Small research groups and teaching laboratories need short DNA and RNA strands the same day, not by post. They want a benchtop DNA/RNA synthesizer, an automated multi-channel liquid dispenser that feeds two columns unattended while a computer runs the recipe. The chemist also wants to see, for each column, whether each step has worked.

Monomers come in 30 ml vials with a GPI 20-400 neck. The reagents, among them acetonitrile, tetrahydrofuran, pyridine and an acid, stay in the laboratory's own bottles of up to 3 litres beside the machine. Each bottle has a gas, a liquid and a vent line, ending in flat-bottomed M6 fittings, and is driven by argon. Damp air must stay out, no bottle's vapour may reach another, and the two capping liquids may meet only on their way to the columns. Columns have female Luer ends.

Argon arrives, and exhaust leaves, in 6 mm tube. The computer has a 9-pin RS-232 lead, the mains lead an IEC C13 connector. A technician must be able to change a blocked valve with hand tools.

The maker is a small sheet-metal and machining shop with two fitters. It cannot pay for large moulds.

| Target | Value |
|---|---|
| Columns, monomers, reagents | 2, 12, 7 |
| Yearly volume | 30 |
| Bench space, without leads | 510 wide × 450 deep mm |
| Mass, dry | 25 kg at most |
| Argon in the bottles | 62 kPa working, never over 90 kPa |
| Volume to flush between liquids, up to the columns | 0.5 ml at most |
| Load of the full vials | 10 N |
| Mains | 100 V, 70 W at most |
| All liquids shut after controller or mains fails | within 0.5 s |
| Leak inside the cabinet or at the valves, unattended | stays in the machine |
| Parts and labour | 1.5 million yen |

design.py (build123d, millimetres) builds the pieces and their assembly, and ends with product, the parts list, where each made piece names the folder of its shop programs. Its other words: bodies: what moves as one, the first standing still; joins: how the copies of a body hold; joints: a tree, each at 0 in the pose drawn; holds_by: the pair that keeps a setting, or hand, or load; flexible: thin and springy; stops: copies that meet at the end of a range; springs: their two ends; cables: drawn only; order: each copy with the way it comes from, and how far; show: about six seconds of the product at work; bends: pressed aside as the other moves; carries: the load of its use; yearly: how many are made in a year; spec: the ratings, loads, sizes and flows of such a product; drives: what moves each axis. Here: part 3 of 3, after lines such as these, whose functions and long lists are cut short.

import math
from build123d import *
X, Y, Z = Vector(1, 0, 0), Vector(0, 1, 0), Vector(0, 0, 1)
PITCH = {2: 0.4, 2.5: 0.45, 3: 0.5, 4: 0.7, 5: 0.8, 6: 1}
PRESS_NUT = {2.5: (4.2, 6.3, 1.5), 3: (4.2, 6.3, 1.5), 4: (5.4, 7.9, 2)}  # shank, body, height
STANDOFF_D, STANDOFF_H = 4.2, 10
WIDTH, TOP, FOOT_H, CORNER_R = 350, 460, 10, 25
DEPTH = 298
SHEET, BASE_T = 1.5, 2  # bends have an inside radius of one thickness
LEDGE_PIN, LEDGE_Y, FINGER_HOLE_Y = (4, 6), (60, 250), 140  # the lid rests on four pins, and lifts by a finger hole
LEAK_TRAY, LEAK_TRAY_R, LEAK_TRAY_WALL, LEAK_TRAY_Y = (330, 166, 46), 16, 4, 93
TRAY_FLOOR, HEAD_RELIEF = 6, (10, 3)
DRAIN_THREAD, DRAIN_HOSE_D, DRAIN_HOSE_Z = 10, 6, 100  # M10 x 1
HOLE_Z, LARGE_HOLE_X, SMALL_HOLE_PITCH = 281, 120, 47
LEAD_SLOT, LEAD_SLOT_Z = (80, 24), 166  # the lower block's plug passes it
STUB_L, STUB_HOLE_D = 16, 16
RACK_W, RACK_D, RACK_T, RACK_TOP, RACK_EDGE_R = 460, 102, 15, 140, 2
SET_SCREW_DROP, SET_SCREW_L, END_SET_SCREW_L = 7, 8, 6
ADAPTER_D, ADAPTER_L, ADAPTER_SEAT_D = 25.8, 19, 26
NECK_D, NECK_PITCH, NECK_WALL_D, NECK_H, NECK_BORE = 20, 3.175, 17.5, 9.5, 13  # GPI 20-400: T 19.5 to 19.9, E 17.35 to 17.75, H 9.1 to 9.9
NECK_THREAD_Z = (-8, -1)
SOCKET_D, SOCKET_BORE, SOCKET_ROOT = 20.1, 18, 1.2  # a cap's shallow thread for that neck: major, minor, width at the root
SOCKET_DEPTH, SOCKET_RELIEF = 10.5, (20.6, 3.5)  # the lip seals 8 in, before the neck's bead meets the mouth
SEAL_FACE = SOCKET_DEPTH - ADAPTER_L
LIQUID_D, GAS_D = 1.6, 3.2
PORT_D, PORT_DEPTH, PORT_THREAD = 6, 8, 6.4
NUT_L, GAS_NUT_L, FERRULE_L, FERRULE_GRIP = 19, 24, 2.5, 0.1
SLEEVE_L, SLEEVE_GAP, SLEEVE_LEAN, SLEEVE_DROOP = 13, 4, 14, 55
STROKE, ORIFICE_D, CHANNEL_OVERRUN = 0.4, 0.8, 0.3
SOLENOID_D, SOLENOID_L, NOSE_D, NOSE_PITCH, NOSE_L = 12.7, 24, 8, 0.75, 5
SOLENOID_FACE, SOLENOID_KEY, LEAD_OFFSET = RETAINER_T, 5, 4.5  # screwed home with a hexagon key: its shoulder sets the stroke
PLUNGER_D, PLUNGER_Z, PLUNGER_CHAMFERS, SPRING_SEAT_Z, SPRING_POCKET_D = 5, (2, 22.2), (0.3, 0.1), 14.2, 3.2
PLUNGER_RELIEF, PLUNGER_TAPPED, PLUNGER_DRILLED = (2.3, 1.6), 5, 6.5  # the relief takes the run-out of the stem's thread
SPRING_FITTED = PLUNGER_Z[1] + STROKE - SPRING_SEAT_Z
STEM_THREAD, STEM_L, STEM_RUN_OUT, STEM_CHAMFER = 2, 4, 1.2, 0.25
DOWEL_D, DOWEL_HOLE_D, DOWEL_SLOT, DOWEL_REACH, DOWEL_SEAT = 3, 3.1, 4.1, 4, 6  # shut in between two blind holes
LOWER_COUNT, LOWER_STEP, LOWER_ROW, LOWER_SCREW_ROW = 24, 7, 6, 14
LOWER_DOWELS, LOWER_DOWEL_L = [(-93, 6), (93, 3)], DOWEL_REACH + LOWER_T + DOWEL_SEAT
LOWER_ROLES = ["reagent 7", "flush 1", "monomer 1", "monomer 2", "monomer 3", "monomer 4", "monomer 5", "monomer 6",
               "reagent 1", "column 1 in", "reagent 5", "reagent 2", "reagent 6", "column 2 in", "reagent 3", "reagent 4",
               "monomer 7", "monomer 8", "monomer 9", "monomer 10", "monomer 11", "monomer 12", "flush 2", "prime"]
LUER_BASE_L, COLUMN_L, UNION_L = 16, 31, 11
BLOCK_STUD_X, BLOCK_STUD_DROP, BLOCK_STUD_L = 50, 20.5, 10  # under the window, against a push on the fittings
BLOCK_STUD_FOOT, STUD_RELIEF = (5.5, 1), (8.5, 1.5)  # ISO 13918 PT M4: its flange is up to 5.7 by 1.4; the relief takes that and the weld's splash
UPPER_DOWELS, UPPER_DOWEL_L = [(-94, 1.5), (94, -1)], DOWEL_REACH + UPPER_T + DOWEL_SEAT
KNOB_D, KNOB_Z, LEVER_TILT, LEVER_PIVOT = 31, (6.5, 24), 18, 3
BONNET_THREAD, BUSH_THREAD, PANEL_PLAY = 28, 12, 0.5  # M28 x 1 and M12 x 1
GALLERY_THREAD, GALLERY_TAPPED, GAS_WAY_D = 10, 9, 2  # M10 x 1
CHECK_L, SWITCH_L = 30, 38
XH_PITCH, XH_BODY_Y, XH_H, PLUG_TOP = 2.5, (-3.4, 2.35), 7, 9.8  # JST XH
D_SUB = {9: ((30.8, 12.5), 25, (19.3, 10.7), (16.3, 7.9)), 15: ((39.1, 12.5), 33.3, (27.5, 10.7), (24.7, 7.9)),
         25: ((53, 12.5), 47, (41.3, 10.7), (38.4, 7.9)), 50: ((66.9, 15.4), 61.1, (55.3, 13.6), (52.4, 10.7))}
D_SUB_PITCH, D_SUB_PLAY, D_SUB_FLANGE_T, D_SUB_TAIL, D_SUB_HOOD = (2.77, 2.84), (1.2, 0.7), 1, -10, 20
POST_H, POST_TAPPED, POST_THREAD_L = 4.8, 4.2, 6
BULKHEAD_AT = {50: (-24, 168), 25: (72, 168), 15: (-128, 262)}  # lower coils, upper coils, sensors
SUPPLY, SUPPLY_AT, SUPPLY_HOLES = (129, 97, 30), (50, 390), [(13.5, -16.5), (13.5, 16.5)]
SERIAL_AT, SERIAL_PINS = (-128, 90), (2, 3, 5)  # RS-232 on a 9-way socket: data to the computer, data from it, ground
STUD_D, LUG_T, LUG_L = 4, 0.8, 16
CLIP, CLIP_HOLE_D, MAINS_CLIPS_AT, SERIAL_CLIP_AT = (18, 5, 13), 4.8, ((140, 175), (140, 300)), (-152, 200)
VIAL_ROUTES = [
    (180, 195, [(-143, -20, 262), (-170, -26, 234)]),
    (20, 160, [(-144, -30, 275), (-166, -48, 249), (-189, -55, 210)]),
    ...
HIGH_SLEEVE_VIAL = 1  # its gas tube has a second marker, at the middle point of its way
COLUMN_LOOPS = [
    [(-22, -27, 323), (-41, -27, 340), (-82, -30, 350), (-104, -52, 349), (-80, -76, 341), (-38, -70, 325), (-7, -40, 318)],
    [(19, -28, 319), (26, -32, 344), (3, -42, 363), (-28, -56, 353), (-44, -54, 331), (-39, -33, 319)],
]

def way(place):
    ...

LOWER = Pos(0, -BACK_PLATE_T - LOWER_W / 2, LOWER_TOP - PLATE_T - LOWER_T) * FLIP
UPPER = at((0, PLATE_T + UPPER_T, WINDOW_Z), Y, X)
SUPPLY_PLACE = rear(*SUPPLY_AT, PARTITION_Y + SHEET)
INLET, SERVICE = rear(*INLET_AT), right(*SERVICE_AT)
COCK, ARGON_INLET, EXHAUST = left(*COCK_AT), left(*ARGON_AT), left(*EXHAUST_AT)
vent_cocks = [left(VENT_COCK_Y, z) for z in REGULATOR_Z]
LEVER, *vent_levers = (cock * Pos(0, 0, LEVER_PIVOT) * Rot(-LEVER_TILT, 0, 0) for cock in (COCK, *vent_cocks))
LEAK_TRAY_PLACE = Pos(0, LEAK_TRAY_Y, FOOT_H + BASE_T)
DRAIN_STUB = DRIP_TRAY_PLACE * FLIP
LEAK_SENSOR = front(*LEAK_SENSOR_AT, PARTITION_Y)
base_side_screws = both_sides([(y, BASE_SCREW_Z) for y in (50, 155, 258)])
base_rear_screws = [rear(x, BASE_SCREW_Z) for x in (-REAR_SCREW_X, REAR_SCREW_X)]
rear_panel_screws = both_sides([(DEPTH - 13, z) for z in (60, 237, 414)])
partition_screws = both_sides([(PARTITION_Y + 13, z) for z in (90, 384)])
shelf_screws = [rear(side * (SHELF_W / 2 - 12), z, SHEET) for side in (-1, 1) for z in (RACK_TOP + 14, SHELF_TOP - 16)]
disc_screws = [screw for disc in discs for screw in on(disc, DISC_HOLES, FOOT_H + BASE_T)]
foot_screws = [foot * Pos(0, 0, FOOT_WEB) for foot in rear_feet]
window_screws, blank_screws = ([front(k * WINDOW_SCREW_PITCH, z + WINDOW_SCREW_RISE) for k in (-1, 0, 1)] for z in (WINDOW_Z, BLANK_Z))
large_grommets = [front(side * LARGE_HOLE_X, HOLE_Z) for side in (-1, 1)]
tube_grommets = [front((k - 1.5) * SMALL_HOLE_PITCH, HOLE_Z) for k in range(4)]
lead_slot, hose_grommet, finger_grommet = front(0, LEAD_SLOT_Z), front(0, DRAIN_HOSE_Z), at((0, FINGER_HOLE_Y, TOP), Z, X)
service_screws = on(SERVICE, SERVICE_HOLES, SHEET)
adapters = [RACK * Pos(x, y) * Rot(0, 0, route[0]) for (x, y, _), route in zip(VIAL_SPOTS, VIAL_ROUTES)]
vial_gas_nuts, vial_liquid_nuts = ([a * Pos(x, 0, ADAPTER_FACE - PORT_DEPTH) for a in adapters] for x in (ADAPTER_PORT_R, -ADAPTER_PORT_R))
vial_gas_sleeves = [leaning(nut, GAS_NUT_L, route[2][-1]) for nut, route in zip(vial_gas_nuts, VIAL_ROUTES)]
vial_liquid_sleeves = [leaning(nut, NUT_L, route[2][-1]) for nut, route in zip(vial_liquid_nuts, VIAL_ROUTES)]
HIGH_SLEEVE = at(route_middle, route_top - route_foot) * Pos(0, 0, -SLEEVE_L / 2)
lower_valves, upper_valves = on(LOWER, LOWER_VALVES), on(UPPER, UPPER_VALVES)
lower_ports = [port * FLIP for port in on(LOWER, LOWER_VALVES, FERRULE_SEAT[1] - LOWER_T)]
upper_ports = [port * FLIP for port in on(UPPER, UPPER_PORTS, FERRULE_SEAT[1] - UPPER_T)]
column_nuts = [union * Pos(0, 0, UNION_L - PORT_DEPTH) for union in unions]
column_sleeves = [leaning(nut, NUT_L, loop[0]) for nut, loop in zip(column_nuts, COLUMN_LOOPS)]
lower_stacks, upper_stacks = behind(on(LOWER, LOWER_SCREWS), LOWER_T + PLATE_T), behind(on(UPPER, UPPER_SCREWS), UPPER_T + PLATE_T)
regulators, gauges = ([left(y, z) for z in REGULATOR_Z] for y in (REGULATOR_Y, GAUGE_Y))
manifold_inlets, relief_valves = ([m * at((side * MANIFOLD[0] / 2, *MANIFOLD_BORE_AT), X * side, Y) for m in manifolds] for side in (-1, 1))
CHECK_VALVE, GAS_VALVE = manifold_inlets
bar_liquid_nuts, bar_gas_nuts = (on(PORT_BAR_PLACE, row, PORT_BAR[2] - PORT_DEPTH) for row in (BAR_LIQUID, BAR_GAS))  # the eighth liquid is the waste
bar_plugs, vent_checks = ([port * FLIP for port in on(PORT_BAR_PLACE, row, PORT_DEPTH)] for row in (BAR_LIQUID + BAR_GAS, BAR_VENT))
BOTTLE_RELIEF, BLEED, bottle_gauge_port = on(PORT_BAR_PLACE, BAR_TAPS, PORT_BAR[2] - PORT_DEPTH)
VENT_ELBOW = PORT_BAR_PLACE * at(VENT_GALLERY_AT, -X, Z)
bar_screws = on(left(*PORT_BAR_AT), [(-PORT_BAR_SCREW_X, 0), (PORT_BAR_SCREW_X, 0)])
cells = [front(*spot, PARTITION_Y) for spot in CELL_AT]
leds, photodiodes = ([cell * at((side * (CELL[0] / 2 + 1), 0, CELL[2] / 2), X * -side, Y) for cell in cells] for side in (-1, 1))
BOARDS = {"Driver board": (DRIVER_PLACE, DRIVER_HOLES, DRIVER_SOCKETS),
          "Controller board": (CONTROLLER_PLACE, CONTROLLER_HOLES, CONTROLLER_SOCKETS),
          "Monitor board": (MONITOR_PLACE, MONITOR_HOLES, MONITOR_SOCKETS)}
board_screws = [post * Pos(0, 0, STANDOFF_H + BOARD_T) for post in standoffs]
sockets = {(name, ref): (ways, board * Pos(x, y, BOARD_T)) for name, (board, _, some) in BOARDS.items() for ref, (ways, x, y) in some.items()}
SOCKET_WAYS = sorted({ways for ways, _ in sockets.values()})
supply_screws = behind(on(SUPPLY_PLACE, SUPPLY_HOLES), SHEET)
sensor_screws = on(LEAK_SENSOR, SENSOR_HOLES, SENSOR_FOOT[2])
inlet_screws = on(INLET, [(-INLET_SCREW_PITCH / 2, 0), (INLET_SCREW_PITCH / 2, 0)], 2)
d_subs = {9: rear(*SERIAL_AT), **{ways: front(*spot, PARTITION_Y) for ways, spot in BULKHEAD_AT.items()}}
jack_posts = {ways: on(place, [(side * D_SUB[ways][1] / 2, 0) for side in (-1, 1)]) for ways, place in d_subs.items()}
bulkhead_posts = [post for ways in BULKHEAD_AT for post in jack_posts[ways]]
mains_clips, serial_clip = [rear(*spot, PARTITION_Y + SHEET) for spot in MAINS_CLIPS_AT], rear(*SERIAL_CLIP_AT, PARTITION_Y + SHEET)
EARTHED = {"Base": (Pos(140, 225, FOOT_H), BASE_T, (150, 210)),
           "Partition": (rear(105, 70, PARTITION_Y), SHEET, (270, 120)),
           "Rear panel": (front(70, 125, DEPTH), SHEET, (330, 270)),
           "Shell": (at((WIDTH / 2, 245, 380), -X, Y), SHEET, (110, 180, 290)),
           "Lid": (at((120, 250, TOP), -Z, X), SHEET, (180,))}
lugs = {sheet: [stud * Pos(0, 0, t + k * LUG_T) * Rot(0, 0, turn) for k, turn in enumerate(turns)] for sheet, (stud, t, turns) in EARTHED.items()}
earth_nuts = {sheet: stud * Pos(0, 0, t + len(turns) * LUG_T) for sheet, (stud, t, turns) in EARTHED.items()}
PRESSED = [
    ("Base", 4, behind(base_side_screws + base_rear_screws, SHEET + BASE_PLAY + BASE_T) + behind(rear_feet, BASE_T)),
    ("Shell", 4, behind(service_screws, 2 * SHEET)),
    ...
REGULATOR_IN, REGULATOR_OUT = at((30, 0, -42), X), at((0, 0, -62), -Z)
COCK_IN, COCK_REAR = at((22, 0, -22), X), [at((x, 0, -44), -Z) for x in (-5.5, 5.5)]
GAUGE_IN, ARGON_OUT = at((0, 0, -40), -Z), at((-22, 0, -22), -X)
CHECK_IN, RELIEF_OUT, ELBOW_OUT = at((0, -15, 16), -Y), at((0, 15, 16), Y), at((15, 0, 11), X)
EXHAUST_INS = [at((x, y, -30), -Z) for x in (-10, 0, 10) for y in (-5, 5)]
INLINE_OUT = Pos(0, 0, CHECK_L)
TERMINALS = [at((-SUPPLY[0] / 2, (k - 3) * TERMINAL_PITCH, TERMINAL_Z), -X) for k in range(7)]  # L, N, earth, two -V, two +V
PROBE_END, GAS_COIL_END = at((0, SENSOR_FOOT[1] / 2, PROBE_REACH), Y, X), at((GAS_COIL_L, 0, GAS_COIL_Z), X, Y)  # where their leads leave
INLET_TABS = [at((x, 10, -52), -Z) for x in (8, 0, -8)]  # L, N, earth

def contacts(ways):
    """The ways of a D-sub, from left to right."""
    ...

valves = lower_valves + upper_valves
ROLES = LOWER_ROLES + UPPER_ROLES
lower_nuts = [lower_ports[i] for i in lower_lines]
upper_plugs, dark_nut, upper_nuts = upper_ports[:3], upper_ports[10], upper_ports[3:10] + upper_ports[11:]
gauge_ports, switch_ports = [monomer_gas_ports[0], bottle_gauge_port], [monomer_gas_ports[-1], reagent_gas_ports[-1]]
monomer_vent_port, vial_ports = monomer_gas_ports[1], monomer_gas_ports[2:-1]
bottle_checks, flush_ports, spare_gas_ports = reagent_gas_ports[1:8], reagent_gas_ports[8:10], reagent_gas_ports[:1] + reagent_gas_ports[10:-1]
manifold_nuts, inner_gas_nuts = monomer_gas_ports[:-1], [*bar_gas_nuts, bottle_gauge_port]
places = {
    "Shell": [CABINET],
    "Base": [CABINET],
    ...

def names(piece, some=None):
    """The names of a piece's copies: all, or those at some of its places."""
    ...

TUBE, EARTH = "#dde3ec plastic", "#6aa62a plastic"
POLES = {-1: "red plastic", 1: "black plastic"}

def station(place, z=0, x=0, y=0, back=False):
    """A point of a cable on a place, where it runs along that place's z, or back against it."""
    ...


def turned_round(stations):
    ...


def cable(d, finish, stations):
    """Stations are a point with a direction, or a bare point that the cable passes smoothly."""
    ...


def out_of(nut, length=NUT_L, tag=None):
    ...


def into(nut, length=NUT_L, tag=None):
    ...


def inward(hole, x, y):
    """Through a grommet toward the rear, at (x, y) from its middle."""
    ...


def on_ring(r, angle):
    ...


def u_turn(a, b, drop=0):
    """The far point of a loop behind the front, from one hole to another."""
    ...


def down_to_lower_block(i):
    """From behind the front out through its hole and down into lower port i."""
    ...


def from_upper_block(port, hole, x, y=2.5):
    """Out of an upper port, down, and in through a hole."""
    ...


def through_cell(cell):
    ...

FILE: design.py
def vial_tubes(k):
    """A vial's gas tube from the manifold, and beside it the liquid tube to its valve."""
    _, angle, bends = VIAL_ROUTES[k]
    hole, side = large_grommets[k >= 6], 1 if k >= 6 else -1
    path = [Vector(p) for p in reversed(bends)]
    tagged = k == HIGH_SLEEVE_VIAL
    rise = [path[0], station(HIGH_SLEEVE), station(HIGH_SLEEVE, SLEEVE_L), path[2]] if tagged else path
    gas = out_of(vial_gas_nuts[k], GAS_NUT_L, vial_gas_sleeves[k]) + rise + inward(hole, *on_ring(7.8, angle))
    port = vial_ports[k]
    gas += [Vector(side * 104, 45, HOLE_Z - 6) + Vector(*on_ring(6, angle)).rotate(Axis.X, 90), *into(port, GAS_NUT_L)]
    aside = math.copysign(3.3 if tagged else 2.6, vial_liquid_nuts[k].position.X - vial_gas_nuts[k].position.X)
    ends = [vial_gas_nuts[k].position, *path, hole.position]
    alongside = [p + Y.cross(b - a).normalized() * aside for a, p, b in zip(ends, path, ends[2:])]
    liquid = out_of(vial_liquid_nuts[k], NUT_L, vial_liquid_sleeves[k])[1:] + alongside + inward(hole, *on_ring(4.8, angle))
    onward = down_to_lower_block(LOWER_ROLES.index(f"monomer {k + 1}"))
    return [cable(GAS_D, TUBE, gas), cable(LIQUID_D, TUBE, liquid + u_turn(liquid, onward, 2 * (k % 6) - 5) + onward)]


def up_to_lower_block(start, role, k):
    """From low in the cabinet up behind the front and out to a lower port."""
    onward = down_to_lower_block(LOWER_ROLES.index(role))
    x = onward[0][0].X
    return cable(LIQUID_D, TUBE, start + [Vector((start[-1][0].X + 9 * x) / 10, 75 + 3 * k, 135), Vector(x, 45 + 2 * k, 250)] + onward)


tubes = [tube for k in range(len(adapters)) for tube in vial_tubes(k)]
tubes += [up_to_lower_block(out_of(bar_liquid_nuts[k]), f"reagent {k + 1}", k) for k in range(7)]
tubes += [up_to_lower_block(out_of(port, CHECK_L), f"flush {k + 1}", 8 + k) for k, port in enumerate(flush_ports)]
tubes += [cable(GAS_D, TUBE, out_of(a, CHECK_L) + [(a.position.X + 11, 113 - 4 * k, 82), (-80, b.position.Y - 15 + 0.5 * k, 60)] + into(b, GAS_NUT_L))
          for k, (a, b) in enumerate(zip(bottle_checks, reversed(bar_gas_nuts)))]
tubes += [cable(LIQUID_D, TUBE, out_of(nut, NUT_L, tag) + loop + into(upper_ports[port]))
          for nut, tag, loop, port in zip(column_nuts, column_sleeves, COLUMN_LOOPS, (7, 4))]
# Each column's outflow passes its monitor cell to a waste valve; the priming valve and both waste valves share the waste line.
for cell, (a, hole_a, xa), (b, hole_b, xb) in zip(cells, [(5, 1, 0), (8, 2, -2)], [(10, 2, 2), (13, 3, 2)]):
    under = cell.position + Vector(8, -32, -34)
    tubes.append(cable(LIQUID_D, TUBE, from_upper_block(a, tube_grommets[hole_a], xa) + [cell.position + Vector(0, -60, 55)] + through_cell(cell)
                       + [under, under + Vector(15, -70, 65)] + turned_round(from_upper_block(b, tube_grommets[hole_b], xb))))
# One loop joins the two outlet passages, so a column's waste valve chooses its cell; the other joins the two waste passages.
for hole, a, b, xb in ((1, 3, 6, 2), (3, 11, 12, 0)):
    middle = tube_grommets[hole].position + Vector(0, 0, 6)
    tubes.append(cable(LIQUID_D, TUBE, from_upper_block(a, tube_grommets[hole], -2) + [middle + Vector(-14, 34, 0), middle + Vector(0, 50, 0), middle + Vector(14, 34, 0)]
                       + turned_round(from_upper_block(b, tube_grommets[hole], xb))))
primed, waste_in = turned_round(down_to_lower_block(LOWER_ROLES.index("prime"))), turned_round(from_upper_block(9, tube_grommets[2], 0))
tubes.append(cable(LIQUID_D, TUBE, primed + u_turn(primed, waste_in, -9) + waste_in))
tubes.append(cable(LIQUID_D, TUBE, from_upper_block(14, large_grommets[1], -5, 5.5) + [(100, 90, 250), (20, 110, 130), (-70, 140, 68)] + into(bar_liquid_nuts[7])))
tubes.append(cable(DRAIN_HOSE_D, TUBE, [station(DRAIN_STUB, STUB_L), *inward(hose_grommet, 0, 0), (Vector(0, 40, 55), -Z), station(LEAK_TRAY_PLACE, TRAY_FLOOR + 4, 0, 40 - LEAK_TRAY_Y, True)]))


def pushed_in(d, start, bends, end):
    return cable(d, TUBE, [station(start), *bends, station(end, back=True)])


# Argon: inlet and filter, cock, then for each branch a regulator and a manifold with pressure switch and relief valve.
# The monomer manifold is fed through a check valve and has its gauge; the reagent manifold is fed through the gas valve.
# Each reagent bottle is fed and vented through check valves of its own, so no vapour reaches another bottle, the manifold or the flush gas.
# The vent gallery stands at the highest bottle's pressure: it has the reagent gauge, a relief valve, and a bleed by which the bottles follow their regulator down.
# To change a bottle the argon is shut and that branch's vent cock opened. Vent cocks, relief valves and bleed blow off through the exhaust outlet.
# A leak shuts the gas valve; the solvent's bottle of 3 litres then gives 1.64 litres at most, which the leak tray holds.
tubes.append(pushed_in(6, ARGON_INLET * ARGON_OUT, [], COCK * COCK_IN))
for regulator, check, outlet, feed, onward in zip(regulators, manifold_inlets, reversed(COCK_REAR),
                                                  ([(-108, 75, 290), (-118, 108, 248)], [(-98, 50, 262), (-112, 112, 192)]),
                                                  ([(-86, 80, 236), (-120, 128, 286)], [(-86, 80, 156), (-120, 122, 122)])):
    tubes += [pushed_in(4, COCK * outlet, feed, regulator * REGULATOR_IN), pushed_in(4, regulator * REGULATOR_OUT, onward, check * CHECK_IN)]
for port, gauge, bends in zip(gauge_ports, gauges, ([(-91, 112, 270)], [(-97, 106, 126)])):
    tubes.append(cable(GAS_D, TUBE, out_of(port, GAS_NUT_L) + bends + [station(gauge * GAUGE_IN, back=True)]))
tubes.append(cable(GAS_D, TUBE, out_of(monomer_vent_port, GAS_NUT_L) + [(-78, 120, 275), (-92, 146, 232), station(vent_cocks[0] * COCK_REAR[0], back=True)]))
tubes.append(pushed_in(GAS_D, VENT_ELBOW * ELBOW_OUT, [(-108, 45, 108), (-92, 135, 152)], vent_cocks[1] * COCK_REAR[0]))
blow_offs = [(vent_cocks[0] * COCK_REAR[1], [(-102, 160, 244), (-106, 128, 280), (-104, 108, 338)], 1),
             (relief_valves[1] * RELIEF_OUT, [(126, 128, 135), (138, 115, 330), (90, 115, 384), (-70, 118, 370)], 2),
             (vent_cocks[1] * COCK_REAR[1], [(-84, 158, 180), (-68, 105, 260), (-90, 122, 345)], 3),
             (relief_valves[0] * RELIEF_OUT, [(116, 132, 328), (80, 125, 374), (-70, 130, 367)], 4),
             (BOTTLE_RELIEF * INLINE_OUT, [(-72, 84, 130), (-60, 92, 230), (-62, 100, 335), (-95, 108, 366)], 0),
             (BLEED * INLINE_OUT, [(-66, 98, 132), (-52, 108, 230), (-56, 116, 325), (-95, 131, 353)], 5)]
tubes += [pushed_in(4, start, bends, EXHAUST * EXHAUST_INS[k]) for start, bends, k in blow_offs]


def plugged(board, ref, x=0):
    """The end of a cable in a plug."""
    return station(sockets[board, ref][1], PLUG_TOP, x, sum(XH_BODY_Y) / 2, True)


def unplugged(board, ref, x=0):
    return turned_round([plugged(board, ref, x)])[0]


def wet_end(ways, n):
    """The end of a wire in way n of a bulkhead plug."""
    return station(d_subs[ways], D_SUB_HOOD, *contacts(ways)[n], True)


def loom(ways, first, cores, end):
    """A sleeved bundle of wires from neighbouring ways of a bulkhead socket to a board's plug."""
    x = sum(x for x, _ in contacts(ways)[first:first + cores]) / cores
    start = station(d_subs[ways], D_SUB_TAIL, x, 0, True)
    level = Vector(start[0].X, end[0].Y, start[0].Z)
    crown = (level + end[0] + Y * (end[0] - level).length) / 2
    return cable(round(1.2 * math.sqrt(cores), 1), "grey plastic", [start, (level, Y), crown, end])


def coil_lead(k, pole):
    """One of the two leads of solenoid k, to its block's plug."""
    start = station(valves[k], SOLENOID_FACE + SOLENOID_L, -0.7 * pole, -LEAD_OFFSET)
    end = wet_end(50 if k < LOWER_COUNT else 25, 2 * (k % LOWER_COUNT) + (pole < 0))
    if k < LOWER_COUNT:
        slot = inward(lead_slot, 2.6 * (k - (LOWER_COUNT - 1) / 2), 1.5 * pole)
        bends = [Vector((start[0].X + slot[0][0].X) / 2, 0.8 * start[0].Y, LEAD_SLOT_Z + 2 + pole), *slot, (slot[1][0] + end[0]) / 2 - Z * 15]
    else:
        bends = [Vector(40 + 4 * (k - LOWER_COUNT) - pole, 100, 305), Vector(end[0].X, 128, 190)]
    return cable(1.1, POLES[pole], [start, *bends, end])


def sensor_lead(start, bends, k, pole):
    """One of the two leads of sensor k, to the sensors' plug."""
    end = wet_end(15, 2 * k + (pole < 0))
    return cable(1.1, POLES[pole], [start, *(Vector(bend) + Vector(0, 0.6, 0.6) * pole for bend in bends), end[0] + Vector(8, -18, 0), end])


def beside(spot, shift):
    return (spot[0] + shift, spot[1]) if len(spot) == 2 else Vector(spot) + shift


def through_clip(clip, x, along=Z):
    return [(clip.position + Vector(x, CLIP[2] / 2, 0), along)]


def harness(board, ref, bends, end):
    """One wire from each way of a plug, side by side; end gives the far end for a way's offset."""
    ways = sockets[board, ref][0]
    offsets = [(k - (ways - 1) / 2) * XH_PITCH for k in range(ways)]
    return [cable(1.1, "grey plastic", [unplugged(board, ref, x), *(beside(bend, -X * x / 2) for bend in bends), end(x)]) for x in offsets]


def serial_end(x):
    """The serial socket's pin for the way at x of the controller's plug; seen from outside, pins 1 to 5 are its upper row from right to left."""
    upper_row = [spot for spot in reversed(contacts(9)) if spot[1] > 0]
    return station(d_subs[9], D_SUB_TAIL, *upper_row[SERIAL_PINS[round(x / XH_PITCH) + 1] - 1])


def terminal(k):
    return station(SUPPLY_PLACE * TERMINALS[k], back=True)


def lug_end(sheet, k, back=False):
    return (lugs[sheet][k] * Pos(LUG_L, 0, 2.1)).position, Plane(lugs[sheet][k]).x_dir * (-1 if back else 1)


def up_the_partition(x):
    return [spot for clip in mains_clips for spot in through_clip(clip, x)]


# Rails:
#   100 V AC, 2 A: inlet with fuse, switch and filter, to the supply. The switch cuts every coil. Earth: inlet, rear panel, base, partition, shell, then supply and lid.
#   24 V, 4.5 A from the supply to driver J1, fused there at 3 A; all 29 coils and the gas valve together take 2.3 A.
#   5 V, 0.5 A from the driver's converter, by driver J2 to controller J1, and by controller J2 to monitor J1.
# Drives: each solenoid (75 mA) has two leads, to 24 V and one low-side output with flyback diode, on driver J3 to J6.
#   Each block is wired to its plug on the bench; the partition's sealed sockets take the lower block (50 ways), the upper (25) and the sensors (15).
#   The driver's watchdog turns all outputs off 70 ms after the controller's last pulse, and the springs shut the valves.
# Sensors; both pressure switches in series to controller J4, so either branch stops the run.
# Leak: output 30 on driver J6 feeds the leak sensor (20 mA), whose own output switches the gas valve (42 mA) while the tray is dry.
#   That valve has a flyback diode of its own, with its cathode on the red lead to 24 V.
#   A leak, a broken wire, the watchdog or the mains switch shuts that valve; its manifold empties, and the pressure switch stops the run.
# Computer: pins 2, 3 and 5 of the serial socket to ways 1, 2 and 3 of controller J3. Its software has the pause and all-stop buttons.
wires = [coil_lead(k, pole) for k in range(len(valves)) for pole in POLES]
for pole in POLES:
    for k, cell in enumerate(cells):
        x, z = cell.position.X, cell.position.Z
        wires.append(sensor_lead(station(leds[k], -4, pole, back=True), [(x - 32, 164 - 8 * k, z + 18)], 2 * k, pole))
        wires.append(sensor_lead(station(photodiodes[k], -4, pole, back=True), [(x + 22, 165, z + 12), (x, 152 - 6 * k, z + 26)], 2 * k + 1, pole))
for port, pole, bends in zip(switch_ports, POLES, ([(70, 116, 290), (-40, 135, 268)], [(70, 114, 128), (-40, 130, 215)])):
    wires.append(sensor_lead(station(port, SWITCH_L, -2), bends, 4, pole))
wires.append(cable(1.1, "grey plastic", [station(switch_ports[0], SWITCH_L, 2), (104, 112, 280), (104, 112, 135), station(switch_ports[1], SWITCH_L, 2, back=True)]))
for pole in POLES:
    wires.append(sensor_lead(station(LEAK_SENSOR * PROBE_END, 0, 0, pole), [(140, 140, 110), (60, 108, 150), (-60, 126, 222)], 5, pole))
wires.append(sensor_lead(station(GAS_VALVE * GAS_COIL_END, 0, 0, -2), [(-116, 168, 190), (-118, 150, 238)], 6, -1))
wires.append(cable(1.1, "grey plastic", [station(LEAK_SENSOR * PROBE_END, 0, 2), (138, 138, 108), (60, 104, 146), (-60, 128, 186), (-104, 166, 172),
                                         station(GAS_VALVE * GAS_COIL_END, 0, 0, 2, True)]))
wires += [loom(50, 16 * k, 16, plugged("Driver board", f"J{k + 3}")) for k in range(3)] + [loom(25, 0, 10, plugged("Driver board", "J6", 3 * XH_PITCH))]
wires += [loom(15, 4 * k, 4, plugged("Monitor board", f"J{k + 2}")) for k in range(2)] + [loom(15, 8, 2, plugged("Controller board", "J4"))]
wires.append(cable(2.4, "grey plastic", [station(d_subs[15], D_SUB_TAIL, contacts(15)[12][0], 0, True), (-94, 236, 250), (50, 246, 212), plugged("Driver board", "J6", -4 * XH_PITCH)]))
wires += harness("Driver board", "J2", [(-84, 232, 318)], lambda x: plugged("Controller board", "J1", x))
wires += harness("Monitor board", "J1", [(-129.5, 222, 344)], lambda x: plugged("Controller board", "J2", x))
wires += harness("Controller board", "J3", [(-148, 245, 370), (-152, 215, 250), *through_clip(serial_clip, 0, -Z), (-148, 204, 110), (-140, 212, 45), (-130, 238, 30), (-128, 256, 70)], serial_end)
# The leads to the rear panel hang in loops, so that it comes 150 out, and its nuts are reached, before any is taut.
wires += [
    cable(1.8, "black plastic", [unplugged("Driver board", "J1", XH_PITCH / 2), (110, 236, 305), (142, 222, 375), terminal(4)]),
    cable(1.8, "red plastic", [unplugged("Driver board", "J1", -XH_PITCH / 2), (114, 238, 303), (148, 224, 380), terminal(5)]),
    cable(2.4, "brown plastic", [station(INLET * INLET_TABS[0]), (96, 212, 106), (48, 214, 104), (40, 224, 130), (98, 212, 142), *up_the_partition(-4), (134, 196, 345), terminal(0)]),
    cable(2.4, "blue plastic", [station(INLET * INLET_TABS[1]), (100, 207, 101), (46, 209, 99), (35, 219, 133), (102, 207, 138), *up_the_partition(0), (139, 196, 352), terminal(1)]),
    cable(2.4, EARTH, [lug_end("Rear panel", 0), (98, 278, 102), (102, 244, 80), (124, 216, 84), station(INLET * INLET_TABS[2], back=True)]),
    cable(2.4, EARTH, [lug_end("Rear panel", 1), (64, 284, 66), (26, 272, 28), (-30, 262, 18), (-52, 238, 18), (-24, 216, 18), (50, 230, 18), (98, 244, 16), lug_end("Base", 0, True)]),
    cable(2.4, EARTH, [lug_end("Base", 1), (110, 202, 24), lug_end("Partition", 0, True)]),
    cable(2.4, EARTH, [lug_end("Partition", 1), *up_the_partition(4), (158, 216, 336), lug_end("Shell", 0, True)]),
    cable(2.4, EARTH, [lug_end("Shell", 1), terminal(2)]),
    cable(2.4, EARTH, [lug_end("Shell", 2), (148, 262, 418), (100, 262, 395), (72, 254, 425), lug_end("Lid", 0, True)]),
]

# ---------------------------------------------------------------- order of assembly


def put(group, out, travel=30):
    return [{"put": group, "from": [round(v, 4) for v in out], "travel": travel}]


def fit(piece, some=None, travel=30, side=1):
    """Steps that bring copies in along their own axes, one step for each direction."""
    steps = {}
    for name, place in zip(names(piece), places[piece]):
        if some is None or any(place is other for other in some):
            steps.setdefault(tuple(round(v * side, 4) + 0 for v in way(place)), []).append(name)
    return [step for out, group in steps.items() for step in put(group, out, travel)]


def built(name, steps, out, travel):
    return [{"group": name, "steps": steps}] + put([f"@{name}"], out, travel)


def with_press_nuts(sheet):
    """A sheet, then the nuts and the earth stud that are pressed into it."""
    steps = [{"put": [f"{sheet}-1"]}]
    for name, thread, nuts in PRESSED:
        if name == sheet:
            steps += fit(f"Press nut M{thread}", nuts, 8)
    return steps + (fit("Earth stud", [EARTHED[sheet][0]], side=-1) if sheet in EARTHED else [])


def valve_stack(which, frame, some, dowel, stacks):
    out, group = way(frame), names("Diaphragm", some)
    cores = []
    for stem, diaphragm, plunger in zip(names("Valve stem", some), group, names("Plunger", some)):
        cores += built(plunger.lower(), [{"put": [stem]}] + put([diaphragm], -out, 8) + put([plunger], out, 8), -out, 30)
    return ([{"put": [f"{which} retainer-1"]}] + fit(dowel, side=-1) + cores + put([f"{which} block-1"], -out) + put([f"{which} port plate-1"], -out)
            + fit("Disc spring stack", stacks, 8) + fit(f"{which} clamp screw", travel=35)
            + put([name.replace("Diaphragm", "Valve spring") for name in group], out) + fit("Solenoid", some))


def earthing(sheet):
    return [step for lug in lugs[sheet] for step in fit("Earth lug", [lug], 15)] + fit("Earth nut", [earth_nuts[sheet]], 15)


def plugs_and_sockets(board):
    return [(ways, place) for (name, _), (ways, place) in sockets.items() if name == board]


order = with_press_nuts("Base") + fit("Foot disc", side=-1) + fit("Long cover screw", disc_screws) + fit("Rubber foot") + fit("Long cover screw", foot_screws)
order += fit("Leak tray")
shell = with_press_nuts("Shell") + fit("Ledge pin", side=-1) + fit("Block stud") + fit("Large grommet", large_grommets) + fit("Small grommet") + fit("Slot edging")
order += built("shell", shell, Z, 460) + fit("Cover screw", base_side_screws) + put(names("Gutter"), Y)
order += built("upper valves", valve_stack("Upper", UPPER, upper_valves, "Dowel", upper_stacks), Y, 60) + fit("Window screw", window_screws) + fit("Block nut")
order += built("blanking", [{"put": ["Blanking strip-1"]}] + fit("Blanking plate") + with_press_nuts("Blanking strip")[1:], Y, 30) + fit("Window screw", blank_screws)
order += [{"put": names("Backing bar"), "path": [[0, 0, 21], [0, 30, 0]]}] + put(names("Rack bracket"), -Y) + fit("Bracket bolt")
rack = [{"put": ["Rack-1"]}] + fit("Vial adapter") + fit("Set screw", travel=12) + fit("End set screw", travel=12)
rack += fit("Tube nut", vial_liquid_nuts, 12) + fit("Vial seal", travel=20, side=-1) + fit("Dip tube", travel=40, side=-1) + fit("Inlet filter", travel=10, side=-1) + fit("Vial", travel=85, side=-1)
order += built("rack", rack, -Y, 110) + fit("Rack washer") + fit("Rack bolt") + built("drip tray", [{"put": ["Drip tray-1"]}] + fit("Drain stub"), Z, 30)
order += [{"group": "shelf", "steps": [{"put": ["Shelf wall-1"]}] + fit("Shelf top") + with_press_nuts("Shelf wall")[1:]},
          {"put": ["@shelf"], "path": [[0, 0, 40], [0, -110, 0]]}] + fit("Cover screw", shelf_screws) + put(["Back plate-1"], -Y)
# The lower block drops in through the shelf's opening, and comes out that way for service.
order += [{"group": "lower valves", "steps": valve_stack("Lower", LOWER, lower_valves, "Short dowel", lower_stacks)},
          {"put": ["@lower valves"], "path": [[0, 0, 45], [0, -110, 0]]}] + fit("Block mount screw")
order += fit("Regulator", side=-1) + fit("Gauge", travel=40) + fit("Panel nut", travel=40) + fit("Regulator knob")
order += fit("Argon cock", side=-1) + fit("Argon inlet", side=-1) + fit("Exhaust outlet", side=-1)
order += fit("Vent cock", side=-1) + fit("Bush nut") + put(["Cock lever-1", *names("Vent lever")], -X)
port_bar = [{"put": ["Port bar-1"]}] + fit("Vent elbow", travel=12) + fit("Tube nut", bar_liquid_nuts) + fit("Gas nut", inner_gas_nuts)
port_bar += fit("Bottle relief valve") + fit("Bleed restrictor")
order += built("port bar", port_bar, X, 30) + fit("Long cover screw", bar_screws) + fit("Port plug", bar_plugs) + fit("Vent check valve")

partition = with_press_nuts("Partition") + fit("Standoff", side=-1) + fit("Cable clip", travel=12) + fit("Partition gasket") + earthing("Partition")
partition += put([f"Bulkhead socket {ways} way-1" for ways in BULKHEAD_AT], Y, 15) + fit("Jack post", bulkhead_posts, 12)
partition += fit("Power supply") + fit("Board screw", supply_screws) + fit("Gas manifold") + fit("Manifold screw", travel=35)
partition += fit("Check valve", travel=12) + fit("Gas valve", travel=12) + fit("Relief valve", travel=12) + fit("Gas nut", manifold_nuts)
partition += fit("Bottle check valve") + fit("Flush check valve") + fit("Leak sensor") + fit("Board screw", sensor_screws)
partition += fit("Pressure switch") + fit("Port plug", spare_gas_ports) + fit("Monitor cell") + fit("Cell screw")
partition += fit("Monitor LED", travel=8, side=-1) + fit("Photodiode", travel=8, side=-1)
for board in BOARDS:
    soldered = [name for ways, place in plugs_and_sockets(board) for name in names(f"Socket {ways} way", [place])]
    partition += built(board.lower(), [{"put": [f"{board}-1"]}] + put(soldered, Y, 10), Y, 30)
order += built("partition", partition + fit("Board screw", board_screws), Z, 460) + fit("Cover screw", partition_screws)
order += put([name for ways in SOCKET_WAYS for name in names(f"Plug {ways} way")], Y, 15) + earthing("Base") + earthing("Shell")
order += put([f"Bulkhead plug {ways} way-1" for ways in BULKHEAD_AT], -Y, 30) + fit("Plug screw", travel=20)

order += fit("Gas nut", vial_gas_nuts) + fit("Tube nut", lower_nuts + upper_nuts, 12) + fit("Dark tube nut", travel=12) + fit("Port plug", upper_plugs, 12)
order += fit("Luer adapter") + fit("Column", travel=12) + fit("Luer union", travel=12) + fit("Tube nut", column_nuts, 12)
order += put(names("Liquid tube tag"), Z, 15) + put(names("Gas tube tag"), Z, 15)
rear_panel = with_press_nuts("Rear panel") + earthing("Rear panel") + fit("Serial socket", side=-1) + fit("Jack post", jack_posts[9], 12)
order += built("rear", rear_panel + fit("Mains inlet", travel=60) + fit("Board screw", inlet_screws), Y, 60) + fit("Cover screw", rear_panel_screws + base_rear_screws)
order += built("lid", with_press_nuts("Lid") + earthing("Lid") + fit("Large grommet", [finger_grommet]), Z, 30) + fit("Lid screw")
order += fit("Service cover") + fit("Cover screw", service_screws)

joins = [["Shelf top-1", "Shelf wall-1", "weld"],  # TIG stitches on the inside, not a whole seam
         ["Blanking plate-1", "Blanking strip-1", "weld"],  # spot welds
         ["Drip tray-1", "Rack-1", "rests"], ["Leak tray-1", "Base-1", "rests"], ["Partition gasket-1", "Partition-1", "glue"]]
joins += [[stud, f"{sheet}-1", "press"] for stud, sheet in zip(names("Earth stud"), EARTHED)]
for sheet, thread, nuts in PRESSED:
    joins += [[nut, f"{sheet}-1", "press"] for nut in names(f"Press nut M{thread}", nuts)]
for piece, some, holder, kind in [("Standoff", None, "Partition-1", "press"), ("Ledge pin", None, "Shell-1", "press"),
                                  ("Large grommet", large_grommets, "Shell-1", "snap"), ("Large grommet", [finger_grommet], "Lid-1", "snap"),
                                  ("Small grommet", None, "Shell-1", "snap"), ("Slot edging", None, "Shell-1", "snap"),
                                  ("Cable clip", None, "Partition-1", "snap"), ("Block stud", None, "Shell-1", "weld")]:
    joins += [[name, holder, kind] for name in names(piece, some)]
for a, b, kind in [("Diaphragm", "Valve stem", "overmould"), ("Inlet filter", "Dip tube", "press"),
                   ("Column", "Luer adapter", "press"), ("Luer union", "Column", "press"), ("Monitor LED", "Monitor cell", "glue"),
                   ("Photodiode", "Monitor cell", "glue"),  # black epoxy
                   *((f"Plug {n} way", f"Socket {n} way", "press") for n in SOCKET_WAYS)]:  # a friction lock
    joins += [[first, second, kind] for first, second in zip(names(a), names(b))]
joins += [[tube, nut, "crimp"] for tube, nut in zip(names("Dip tube"), names("Tube nut", vial_liquid_nuts))]  # the ferrule squeezes it
joins += [[*names(f"Socket {ways} way", [place]), f"{board}-1", "solder"] for (board, _), (ways, place) in sockets.items()]

# ---------------------------------------------------------------- product

BEIGE, WHITE, BLACK = "#a7a59c paint", "#e9edf3 plastic", "black plastic"
SOLENOID = "tubular solenoid 24 V 1.8 W for a 5 mm plunger, vented core, continuous duty, 3 N at 0.4 mm"
REGULATOR = "miniature relieving gas regulator 0 to 100 kPa, with push-lock knob and push-in fittings"
TOGGLE = "toggle gas valve 1 MPa with detent, one inlet and two outlets"
VENT_TOGGLE = "toggle gas valve with detent and push-in fittings, PVDF and PTFE wetted"


def made(folder, material, finish, **more):
    return {"folder": folder, "material": material, "finish": finish, **more}


def bought(name, finish, material=None, grams=None, threads=()):
    entry = {"bought": name, "finish": finish, "material": material, "grams": grams, "threads": list(threads)}
    return {key: value for key, value in entry.items() if value}


def thread(male, d, pitch, start, end, x=0, y=0):
    return {"male": male, "d": d, "pitch": pitch, "from": [x, y, start], "to": [x, y, end]}


def inserts(ways):
    return [thread(False, 3, PITCH[3], -SHEET, -POST_THREAD_L, side * D_SUB[ways][1] / 2) for side in (-1, 1)]


def point(place, z=0):
    return [round(v, 3) for v in (place * Pos(0, 0, z)).position]


def firing(opened, shut, seconds=0.25):
    return {"move": {**{role: 0 for role in shut}, **{role: STROKE for role in opened}}, "seconds": seconds}


NUT_THREAD = [thread(True, PORT_D, PITCH[PORT_D], 10, 3)]
GALLERY_PLUG = [thread(True, GALLERY_THREAD, 1, 0, -7)]
FIRST, SECOND = ([f"column {k} in", f"column {k} out", f"waste {k}"] for k in (1, 2))
MONOMERS = [f"monomer {k}" for k in range(1, 13)]
# The spare valve is tried and the lines are primed. Then one cycle: deblock and read each column alone, wash, couple each column with
# its own monomer, cap, oxidise, wash and blow dry. Activator and monomer come in turn, so neither can flow back into the other's bottle.
CYCLE = [["prime", "spare", *MONOMERS], ["reagent 7", "prime"], ["reagent 1", *FIRST], ["reagent 1", *SECOND], ["reagent 7", *FIRST, *SECOND],
         ["reagent 2", *FIRST], ["monomer 1", *FIRST], ["flush 1", *FIRST], ["reagent 7", "prime"],
         ["reagent 2", *SECOND], ["monomer 7", *SECOND], ["flush 2", *SECOND], ["reagent 7", "prime"],
         ["reagent 3", "reagent 4", *FIRST, *SECOND], ["reagent 5", *FIRST, *SECOND], ["reagent 6", *FIRST, *SECOND],
         ["reagent 7", *FIRST, *SECOND], ["flush 1", "flush 2", *FIRST, *SECOND], []]
BRANCHES = ("monomer", "reagent")
monomer_1 = LOWER_ROLES.index("monomer 1")

product = {
    "name": "Two-column DNA/RNA synthesizer (automated multi-channel liquid dispenser)",
    "yearly": 30,
    "pieces": {
        "Shell": made("shell", "steel DC01", BEIGE),
        "Base": made("base", "steel DC01", BEIGE),
        "Lid": made("lid", "steel DC01", BEIGE),
        "Rear panel": made("rear_panel", "steel DC01", BEIGE),
        "Partition": made("partition", "steel DC01", "#14171c paint"),
        "Partition gasket": made("partition_gasket", "foam", "black rubber"),
        "Service cover": made("service_cover", "steel DC01", BEIGE),
        "Shelf wall": made("shelf_wall", "steel DC01", BEIGE),
        "Shelf top": made("shelf_top", "steel DC01", BEIGE),
        "Back plate": made("back_plate", "steel DC01", "#1e2632 paint"),
        "Blanking plate": made("blanking_plate", "steel DC01", BEIGE),
        "Blanking strip": made("blanking_strip", "steel DC01", BEIGE),
        "Foot disc": made("foot_disc", "acetal (POM)", WHITE),
        "Rack bracket": made("rack_bracket", "aluminium 6061-T6", "black anodised aluminium"),
        "Backing bar": made("backing_bar", "mild steel S235", "zinc steel"),
        "Rack": made("rack", "acetal (POM)", WHITE),
        "Drip tray": made("drip_tray", "HDPE", BLACK),
        "Leak tray": made("leak_tray", "HDPE", BLACK),
        "Gutter": made("gutter", "stainless steel 304", "stainless steel"),
        "Vial adapter": made("vial_adapter", "PTFE", WHITE, threads=[thread(False, SOCKET_D, NECK_PITCH, -ADAPTER_L, SEAL_FACE - SOCKET_RELIEF[1])]),
        "Vial seal": made("vial_seal", "rubber EPDM", "black rubber"),
        "Lower port plate": made("lower_port_plate", "stainless steel 304", "stainless steel"),
        "Lower block": made("lower_block", "PTFE", "#27303f plastic"),
        "Lower retainer": made("lower_retainer", "aluminium 6061-T6", "black anodised aluminium"),
        "Upper port plate": made("upper_port_plate", "stainless steel 304", "stainless steel"),
        "Upper block": made("upper_block", "PTFE", "#27303f plastic"),
        "Upper retainer": made("upper_retainer", "aluminium 6061-T6", "black anodised aluminium"),
        "Diaphragm": made("diaphragm", "rubber FKM", "black rubber"),  # the grade is FFKM, 70 Shore A
        "Valve stem": made("valve_stem", "stainless steel 303", "stainless steel",
                           threads=[thread(True, STEM_THREAD, PITCH[STEM_THREAD], PLUNGER_Z[0] + STEM_L, PLUNGER_Z[0] + STEM_RUN_OUT)]),
        "Plunger": made("plunger", "stainless steel 430", "stainless steel",
                        threads=[thread(False, STEM_THREAD, PITCH[STEM_THREAD], PLUNGER_Z[0] + PLUNGER_RELIEF[1], PLUNGER_Z[0] + PLUNGER_TAPPED)]),
        "Valve spring": made("valve_spring", "stainless steel 304", "stainless steel"),
        "Gas manifold": made("gas_manifold", "aluminium 6061-T6", "aluminium"),
        "Port bar": made("port_bar", "PTFE", WHITE),
        "Monitor cell": made("monitor_cell", "aluminium 6061-T6", "black anodised aluminium"),
        "Driver board": made("driver_board", "FR4", "green"),
        "Controller board": made("controller_board", "FR4", "green"),
        "Monitor board": made("monitor_board", "FR4", "green"),
        "Solenoid": bought(SOLENOID, "nickel", "steel", 16, [thread(True, NOSE_D, NOSE_PITCH, SOLENOID_FACE, SOLENOID_FACE - NOSE_L)]),
        "Vial": bought("amber Boston round bottle 30 ml, neck GPI 20-400", "#2e1607 glass", "glass", 38, [thread(True, NECK_D, NECK_PITCH, *NECK_THREAD_Z)]),
        "Dip tube": bought("PTFE tube 1.6 x 0.8, cut to length", TUBE, "PTFE", 0.3),  # one tube with its liquid line, drawn apart from it
        "Inlet filter": bought("porous PE inlet filter 10 um for 1.6 tube", WHITE, "HDPE", 0.2),
        "Tube nut": bought("flangeless nut M6 with ETFE ferrule for 1.6 tube", WHITE, "PP", 0.8, NUT_THREAD),
        "Dark tube nut": bought("flangeless nut M6 with ETFE ferrule for 1.6 tube, brown", "#33261c plastic", "PP", 0.8, NUT_THREAD),
        "Gas nut": bought("flangeless nut M6 with ETFE ferrule for 3.2 tube", WHITE, "PP", 1, NUT_THREAD),
        "Port plug": bought("blanking plug M6 for flat-bottomed ports", WHITE, "PP", 0.8, NUT_THREAD),
        "Liquid tube tag": bought("marker sleeve for 1.6 tube", "white plastic", "PVC", 0.1),
        "Gas tube tag": bought("marker sleeve for 3.2 tube", "white plastic", "PVC", 0.1),
        "Luer adapter": bought("adapter M6 male to male Luer", "#d3d9df plastic", "PP", 0.7, NUT_THREAD),
        "Column": bought("synthesis column 1 umol with frits and porous glass, female Luer ends", "#c8d0d8 plastic", "PP", 1.2),
        "Luer union": bought("adapter male Luer to M6 female", "#d3d9df plastic", "PP", 0.8, [thread(False, PORT_D, PITCH[PORT_D], UNION_L, UNION_L - PORT_THREAD)]),
        "Large grommet": bought("rubber grommet for a 23 hole", "black rubber", "rubber EPDM", 1),
        "Small grommet": bought("rubber grommet for a 13 hole", "black rubber", "rubber EPDM", 0.5),
        "Slot edging": bought("rubber U edging for 1.5 sheet, cut to length", "black rubber", "rubber EPDM", 3),
        "Drain stub": bought("hose nipple M10 x 1 for 6 hose, sealed thread", WHITE, "PP", 1.5, [thread(True, DRAIN_THREAD, 1, 0, -TRAY_FLOOR)]),
        "Leak sensor": bought("optical liquid leak sensor 24 V 20 mA, PFA body, NPN output 100 mA, on when dry", WHITE, "PTFE", 18),
        "Rubber foot": bought("screw-on rubber foot 26 x 10 with steel washer", "black rubber", "rubber NBR", 6),
        "Regulator": bought(REGULATOR, "aluminium", "aluminium", 170, [thread(True, BONNET_THREAD, 1, -SHEET, 6)]),
        "Regulator knob": bought(REGULATOR, "#1b212b plastic", "acetal (POM)", 14),
        "Gauge": bought("panel pressure gauge 40 mm, 0 to 100 kPa, with PTFE isolating diaphragm", "stainless steel", "stainless steel 304", 75, [thread(True, BONNET_THREAD, 1, 0, -10)]),
        "Panel nut": bought("panel nut M28 x 1", BLACK, "acetal (POM)", 2, [thread(False, BONNET_THREAD, 1, 0, 5)]),
        "Argon cock": bought(TOGGLE, "nickel", "brass", 100, [thread(True, BUSH_THREAD, 1, -SHEET, 6.5)]),
        "Cock lever": bought(TOGGLE, BLACK, "PA6", 2),

        "Argon inlet": bought("bulkhead push-in 6 mm with 5 um gas filter", "nickel", "brass", 70, [thread(True, BUSH_THREAD, 1, -SHEET, 8)]),
        "Vent cock": bought(VENT_TOGGLE, WHITE, "PTFE", 30, [thread(True, BUSH_THREAD, 1, -SHEET, 6.5)]),
        "Vent lever": bought(VENT_TOGGLE, BLACK, "PA6", 2),
        "Exhaust outlet": bought("bulkhead push-in distributor, six 4 mm to one 6 mm", WHITE, "PP", 20, [thread(True, BUSH_THREAD, 1, -SHEET, 8)]),
        "Check valve": bought("check valve M10 x 1 with 4 mm push-in elbow, 3 kPa, sealed thread", "nickel", "brass", 25, GALLERY_PLUG),
        "Gas valve": bought("3/2 solenoid valve 24 V 1 W with flyback diode, normally closed, banjo M10 x 1 with 4 mm push-in, sealed thread", "nickel", "brass", 60, GALLERY_PLUG),
        "Relief valve": bought("relief valve M10 x 1 with 4 mm push-in elbow, 80 kPa, sealed thread", "brass", "brass", 25, GALLERY_PLUG),
        "Flush check valve": bought("inert check valve M6 for 1.6 tube", WHITE, "PTFE", 3, NUT_THREAD),
        "Bottle check valve": bought("inert outlet check valve M6 for 3.2 tube", WHITE, "PTFE", 3, NUT_THREAD),
        "Vent check valve": bought("inert inlet check valve M6 for 3.2 tube, 3 kPa", WHITE, "PTFE", 3, NUT_THREAD),
        "Vent elbow": bought("swivel elbow M10 x 1 to 3.2 push-in, sealed thread", WHITE, "PP", 3, GALLERY_PLUG),
        "Bottle relief valve": bought("inert relief valve M6 to 4 mm push-in, 75 kPa", WHITE, "PTFE", 5, NUT_THREAD),
        "Bleed restrictor": bought("inert flow restrictor M6 to 4 mm push-in, 5 ml/min of gas at 60 kPa", WHITE, "PTFE", 4, NUT_THREAD),
        "Pressure switch": bought("pressure switch M6, closes at 20 kPa, 24 V 0.1 A", "brass", "brass", 15, NUT_THREAD),
        "Monitor LED": bought("LED 3", "blue plastic"),  # 445 nm, on the flank of the trityl band, where a column's outflow does not black it out
        "Photodiode": bought("silicon photodiode, 3 mm", "clear", "PC", 0.1),
        **{f"Socket {n} way": bought(f"JST B{n}B-XH-A header, 3 A", "white plastic", "PA6", 0.15 * n) for n in SOCKET_WAYS},
        **{f"Plug {n} way": bought(f"JST XHP-{n} keyed plug with crimp contacts, 3 A", "#e6dfc8 plastic", "PA6", 0.15 * n) for n in SOCKET_WAYS},
        "Power supply": bought("enclosed power supply 100 V to 24 V 4.5 A, 108 W", "aluminium", "aluminium", 340, [thread(False, 3, PITCH[3], 0, 6, x, y) for x, y in SUPPLY_HOLES]),
        "Mains inlet": bought("IEC C14 inlet 250 V with fuse T2A, two-pole switch and filter", BLACK, "PA6 V0", 90),
        "Serial socket": bought("9-pin D-sub panel socket with M3 inserts, RS-232", "nickel", "steel", 8, inserts(9)),
        **{f"Bulkhead socket {n} way": bought(f"sealed {n}-pin D-sub panel socket with M3 inserts, 5 A", "nickel", "steel", 5 + 0.4 * n, inserts(n)) for n in BULKHEAD_AT},
        **{f"Bulkhead plug {n} way": bought(f"{n}-pin D-sub plug with crimp contacts, 5 A", "nickel", "steel", 5 + 0.4 * n) for n in BULKHEAD_AT},
        "Jack post": bought("D-sub jack post M3", "nickel", "brass", 0.9, [thread(True, 3, PITCH[3], 0, -POST_THREAD_L), thread(False, 3, PITCH[3], POST_H, POST_H - POST_TAPPED)]),
        "Plug screw": bought("ISO7045 M3x4", "zinc steel"),
        "Earth lug": bought("crimp ring terminal M4", "tin", "copper", 0.8),
        "Cable clip": bought(f"push-mount wire saddle for a {CLIP_HOLE_D} hole", "white plastic", "PA6", 0.6),
        "Earth stud": bought("STUD M4x12", "zinc steel"),
        "Ledge pin": bought(f"STUD M{LEDGE_PIN[0]}x{LEDGE_PIN[1]}", "zinc steel"),
        "Earth nut": bought("ISO10511 M4", "zinc steel"),
        "Standoff": bought(f"STANDOFF M3x{STANDOFF_H}", "zinc steel"),
        **{f"Press nut M{d}": bought(f"CLINCH M{d}", "zinc steel") for d in PRESS_NUT},
        "Bush nut": bought("ISO4035 M12x1", "nickel"),
        "Dowel": bought(f"ISO2338 {DOWEL_D}x{UPPER_DOWEL_L}", "stainless steel"),
        "Short dowel": bought(f"ISO2338 {DOWEL_D}x{LOWER_DOWEL_L}", "stainless steel"),
        "Cover screw": bought("ISO7380 M4x6", "stainless steel"),
        "Long cover screw": bought("ISO7380 M4x10", "stainless steel"),
        "Lid screw": bought("ISO7380 M2.5x6", "blackened steel"),
        "Window screw": bought("ISO4762 M4x8", "blackened steel"),
        "Block mount screw": bought("ISO4762 M4x12", "stainless steel"),
        "Block stud": bought(f"capacitor-discharge weld stud M4 x {BLOCK_STUD_L}", "copper", "steel", 1, [thread(True, 4, PITCH[4], BLOCK_STUD_FOOT[1] + 0.5, BLOCK_STUD_L)]),
        "Block nut": bought("ISO4032 M4", "stainless steel"),
        "Disc spring stack": {**bought("disc spring 6 x 3.2 x 0.3, stack of four", "stainless steel", "stainless spring steel 301", 0.2), "flexible": True},
        "Lower clamp screw": bought("ISO7380 M2.5x25", "stainless steel"),
        "Upper clamp screw": bought("ISO7380 M2.5x30", "stainless steel"),
        "Bracket bolt": bought("ISO4762 M5x16", "stainless steel"),
        "Rack bolt": bought("ISO4762 M5x25", "stainless steel"),
        "Rack washer": bought("ISO7089 M5", "stainless steel"),
        "Set screw": bought(f"ISO4026 M4x{SET_SCREW_L}", "blackened steel"),
        "End set screw": bought(f"ISO4026 M4x{END_SET_SCREW_L}", "blackened steel"),
        "Manifold screw": bought("ISO4762 M4x30", "stainless steel"),
        "Cell screw": bought("ISO7045 M3x20", "stainless steel"),
        "Board screw": bought("ISO7045 M3x6", "zinc steel"),
    },
    "bodies": {"frame": [], **{f"{role} plunger": [f"Plunger-{k}", f"Valve stem-{k}", f"Diaphragm-{k}"] for k, role in enumerate(ROLES, 1)},
               "monomer knob": ["Regulator knob-1"], "reagent knob": ["Regulator knob-2"], "lever": ["Cock lever-1"],
               **{f"{branch} vent lever": [f"Vent lever-{k}"] for k, branch in enumerate(BRANCHES, 1)}},
    "joins": joins,
    "joints": [
        *({"name": role, "type": "slide", "on": "frame", "moves": f"{role} plunger", "at": point(valve, SPRING_SEAT_Z), "axis": list(way(valve)), "range": [0, STROKE]}
          for role, valve in zip(ROLES, valves)),
        *({"name": f"{branch} pressure", "type": "hinge", "on": "frame", "moves": f"{branch} knob", "at": point(regulators[k - 1], 10), "axis": [1, 0, 0],
           "range": [-720, 720], "holds_by": [f"Regulator-{k}", f"Regulator knob-{k}"]} for k, branch in enumerate(BRANCHES, 1)),
        {"name": "argon cock", "type": "hinge", "on": "frame", "moves": "lever", "at": point(LEVER), "axis": [0, 1, 0], "range": [0, 2 * LEVER_TILT],
         "holds_by": ["Argon cock-1", "Cock lever-1"]},
        *({"name": f"{branch} vent", "type": "hinge", "on": "frame", "moves": f"{branch} vent lever", "at": point(vent_levers[k - 1]), "axis": [0, 1, 0],
           "range": [0, 2 * LEVER_TILT], "holds_by": [f"Vent cock-{k}", f"Vent lever-{k}"]} for k, branch in enumerate(BRANCHES, 1)),
    ],
    "stops": [stop for k, role in enumerate(ROLES, 1) for stop in (
        {"joint": role, "at": 0, "between": [f"Diaphragm-{k}", "Lower block-1" if k <= LOWER_COUNT else "Upper block-1"]},
        {"joint": role, "at": STROKE, "between": [f"Plunger-{k}", f"Solenoid-{k}"]})],
    "bends": [[f"Diaphragm-{k}", "Lower retainer-1" if k <= LOWER_COUNT else "Upper retainer-1"] for k in range(1, len(valves) + 1)],
    "springs": [{"copy": f"Valve spring-{k}", "from": ["frame", point(valve, SPRING_SEAT_Z + SPRING_FITTED)], "to": [f"{role} plunger", point(valve, SPRING_SEAT_Z)]}
                for k, (role, valve) in enumerate(zip(ROLES, valves), 1)],
    "drives": [{"joint": role, "by": [f"Solenoid-{k}", f"Plunger-{k}"], "rated": 3, "peak": 3, "speed": 40} for k, role in enumerate(ROLES, 1)],
    "cables": tubes + wires,
    "order": order,
    "show": [{"move": {"argon cock": 2 * LEVER_TILT, "monomer pressure": -360, "reagent pressure": -360}, "seconds": 0.6},
             *({"move": {f"{branch} vent": angle for branch in BRANCHES}, "seconds": 0.3} for angle in (2 * LEVER_TILT, 0)),
             {"move": {"argon cock": 0}, "seconds": 0.3}, {"move": {"monomer pressure": 0, "reagent pressure": 0}, "seconds": 0.8},
             *(firing(opened, shut) for opened, shut in zip(CYCLE, [[], *CYCLE]))],
    "carries": [{"on": ["Rack-1"], "newtons": 10}],
    "spec": {
        "size": [RACK_W, RACK_D + DEPTH, TOP], "grams": 20000, "volts": 100, "watts": 70,
        "flows": [
            {"of": "acetonitrile", "bar": 0.62, "in": point(lower_ports[monomer_1], NUT_L - 1), "out": point(column_nuts[0], NUT_L - 1), "bore": ORIFICE_D,
             "open": {"monomer 1": STROKE, "column 1 in": STROKE}, "shut": {"monomer 1": 0, "column 1 in": STROKE}},
            {"of": "acetonitrile", "bar": 0.62, "in": point(upper_ports[7], NUT_L - 1), "out": point(upper_ports[8], NUT_L - 1), "bore": ORIFICE_D,
             "open": {"column 1 out": STROKE}, "shut": {"column 1 out": 0}},
        ],
    },
}
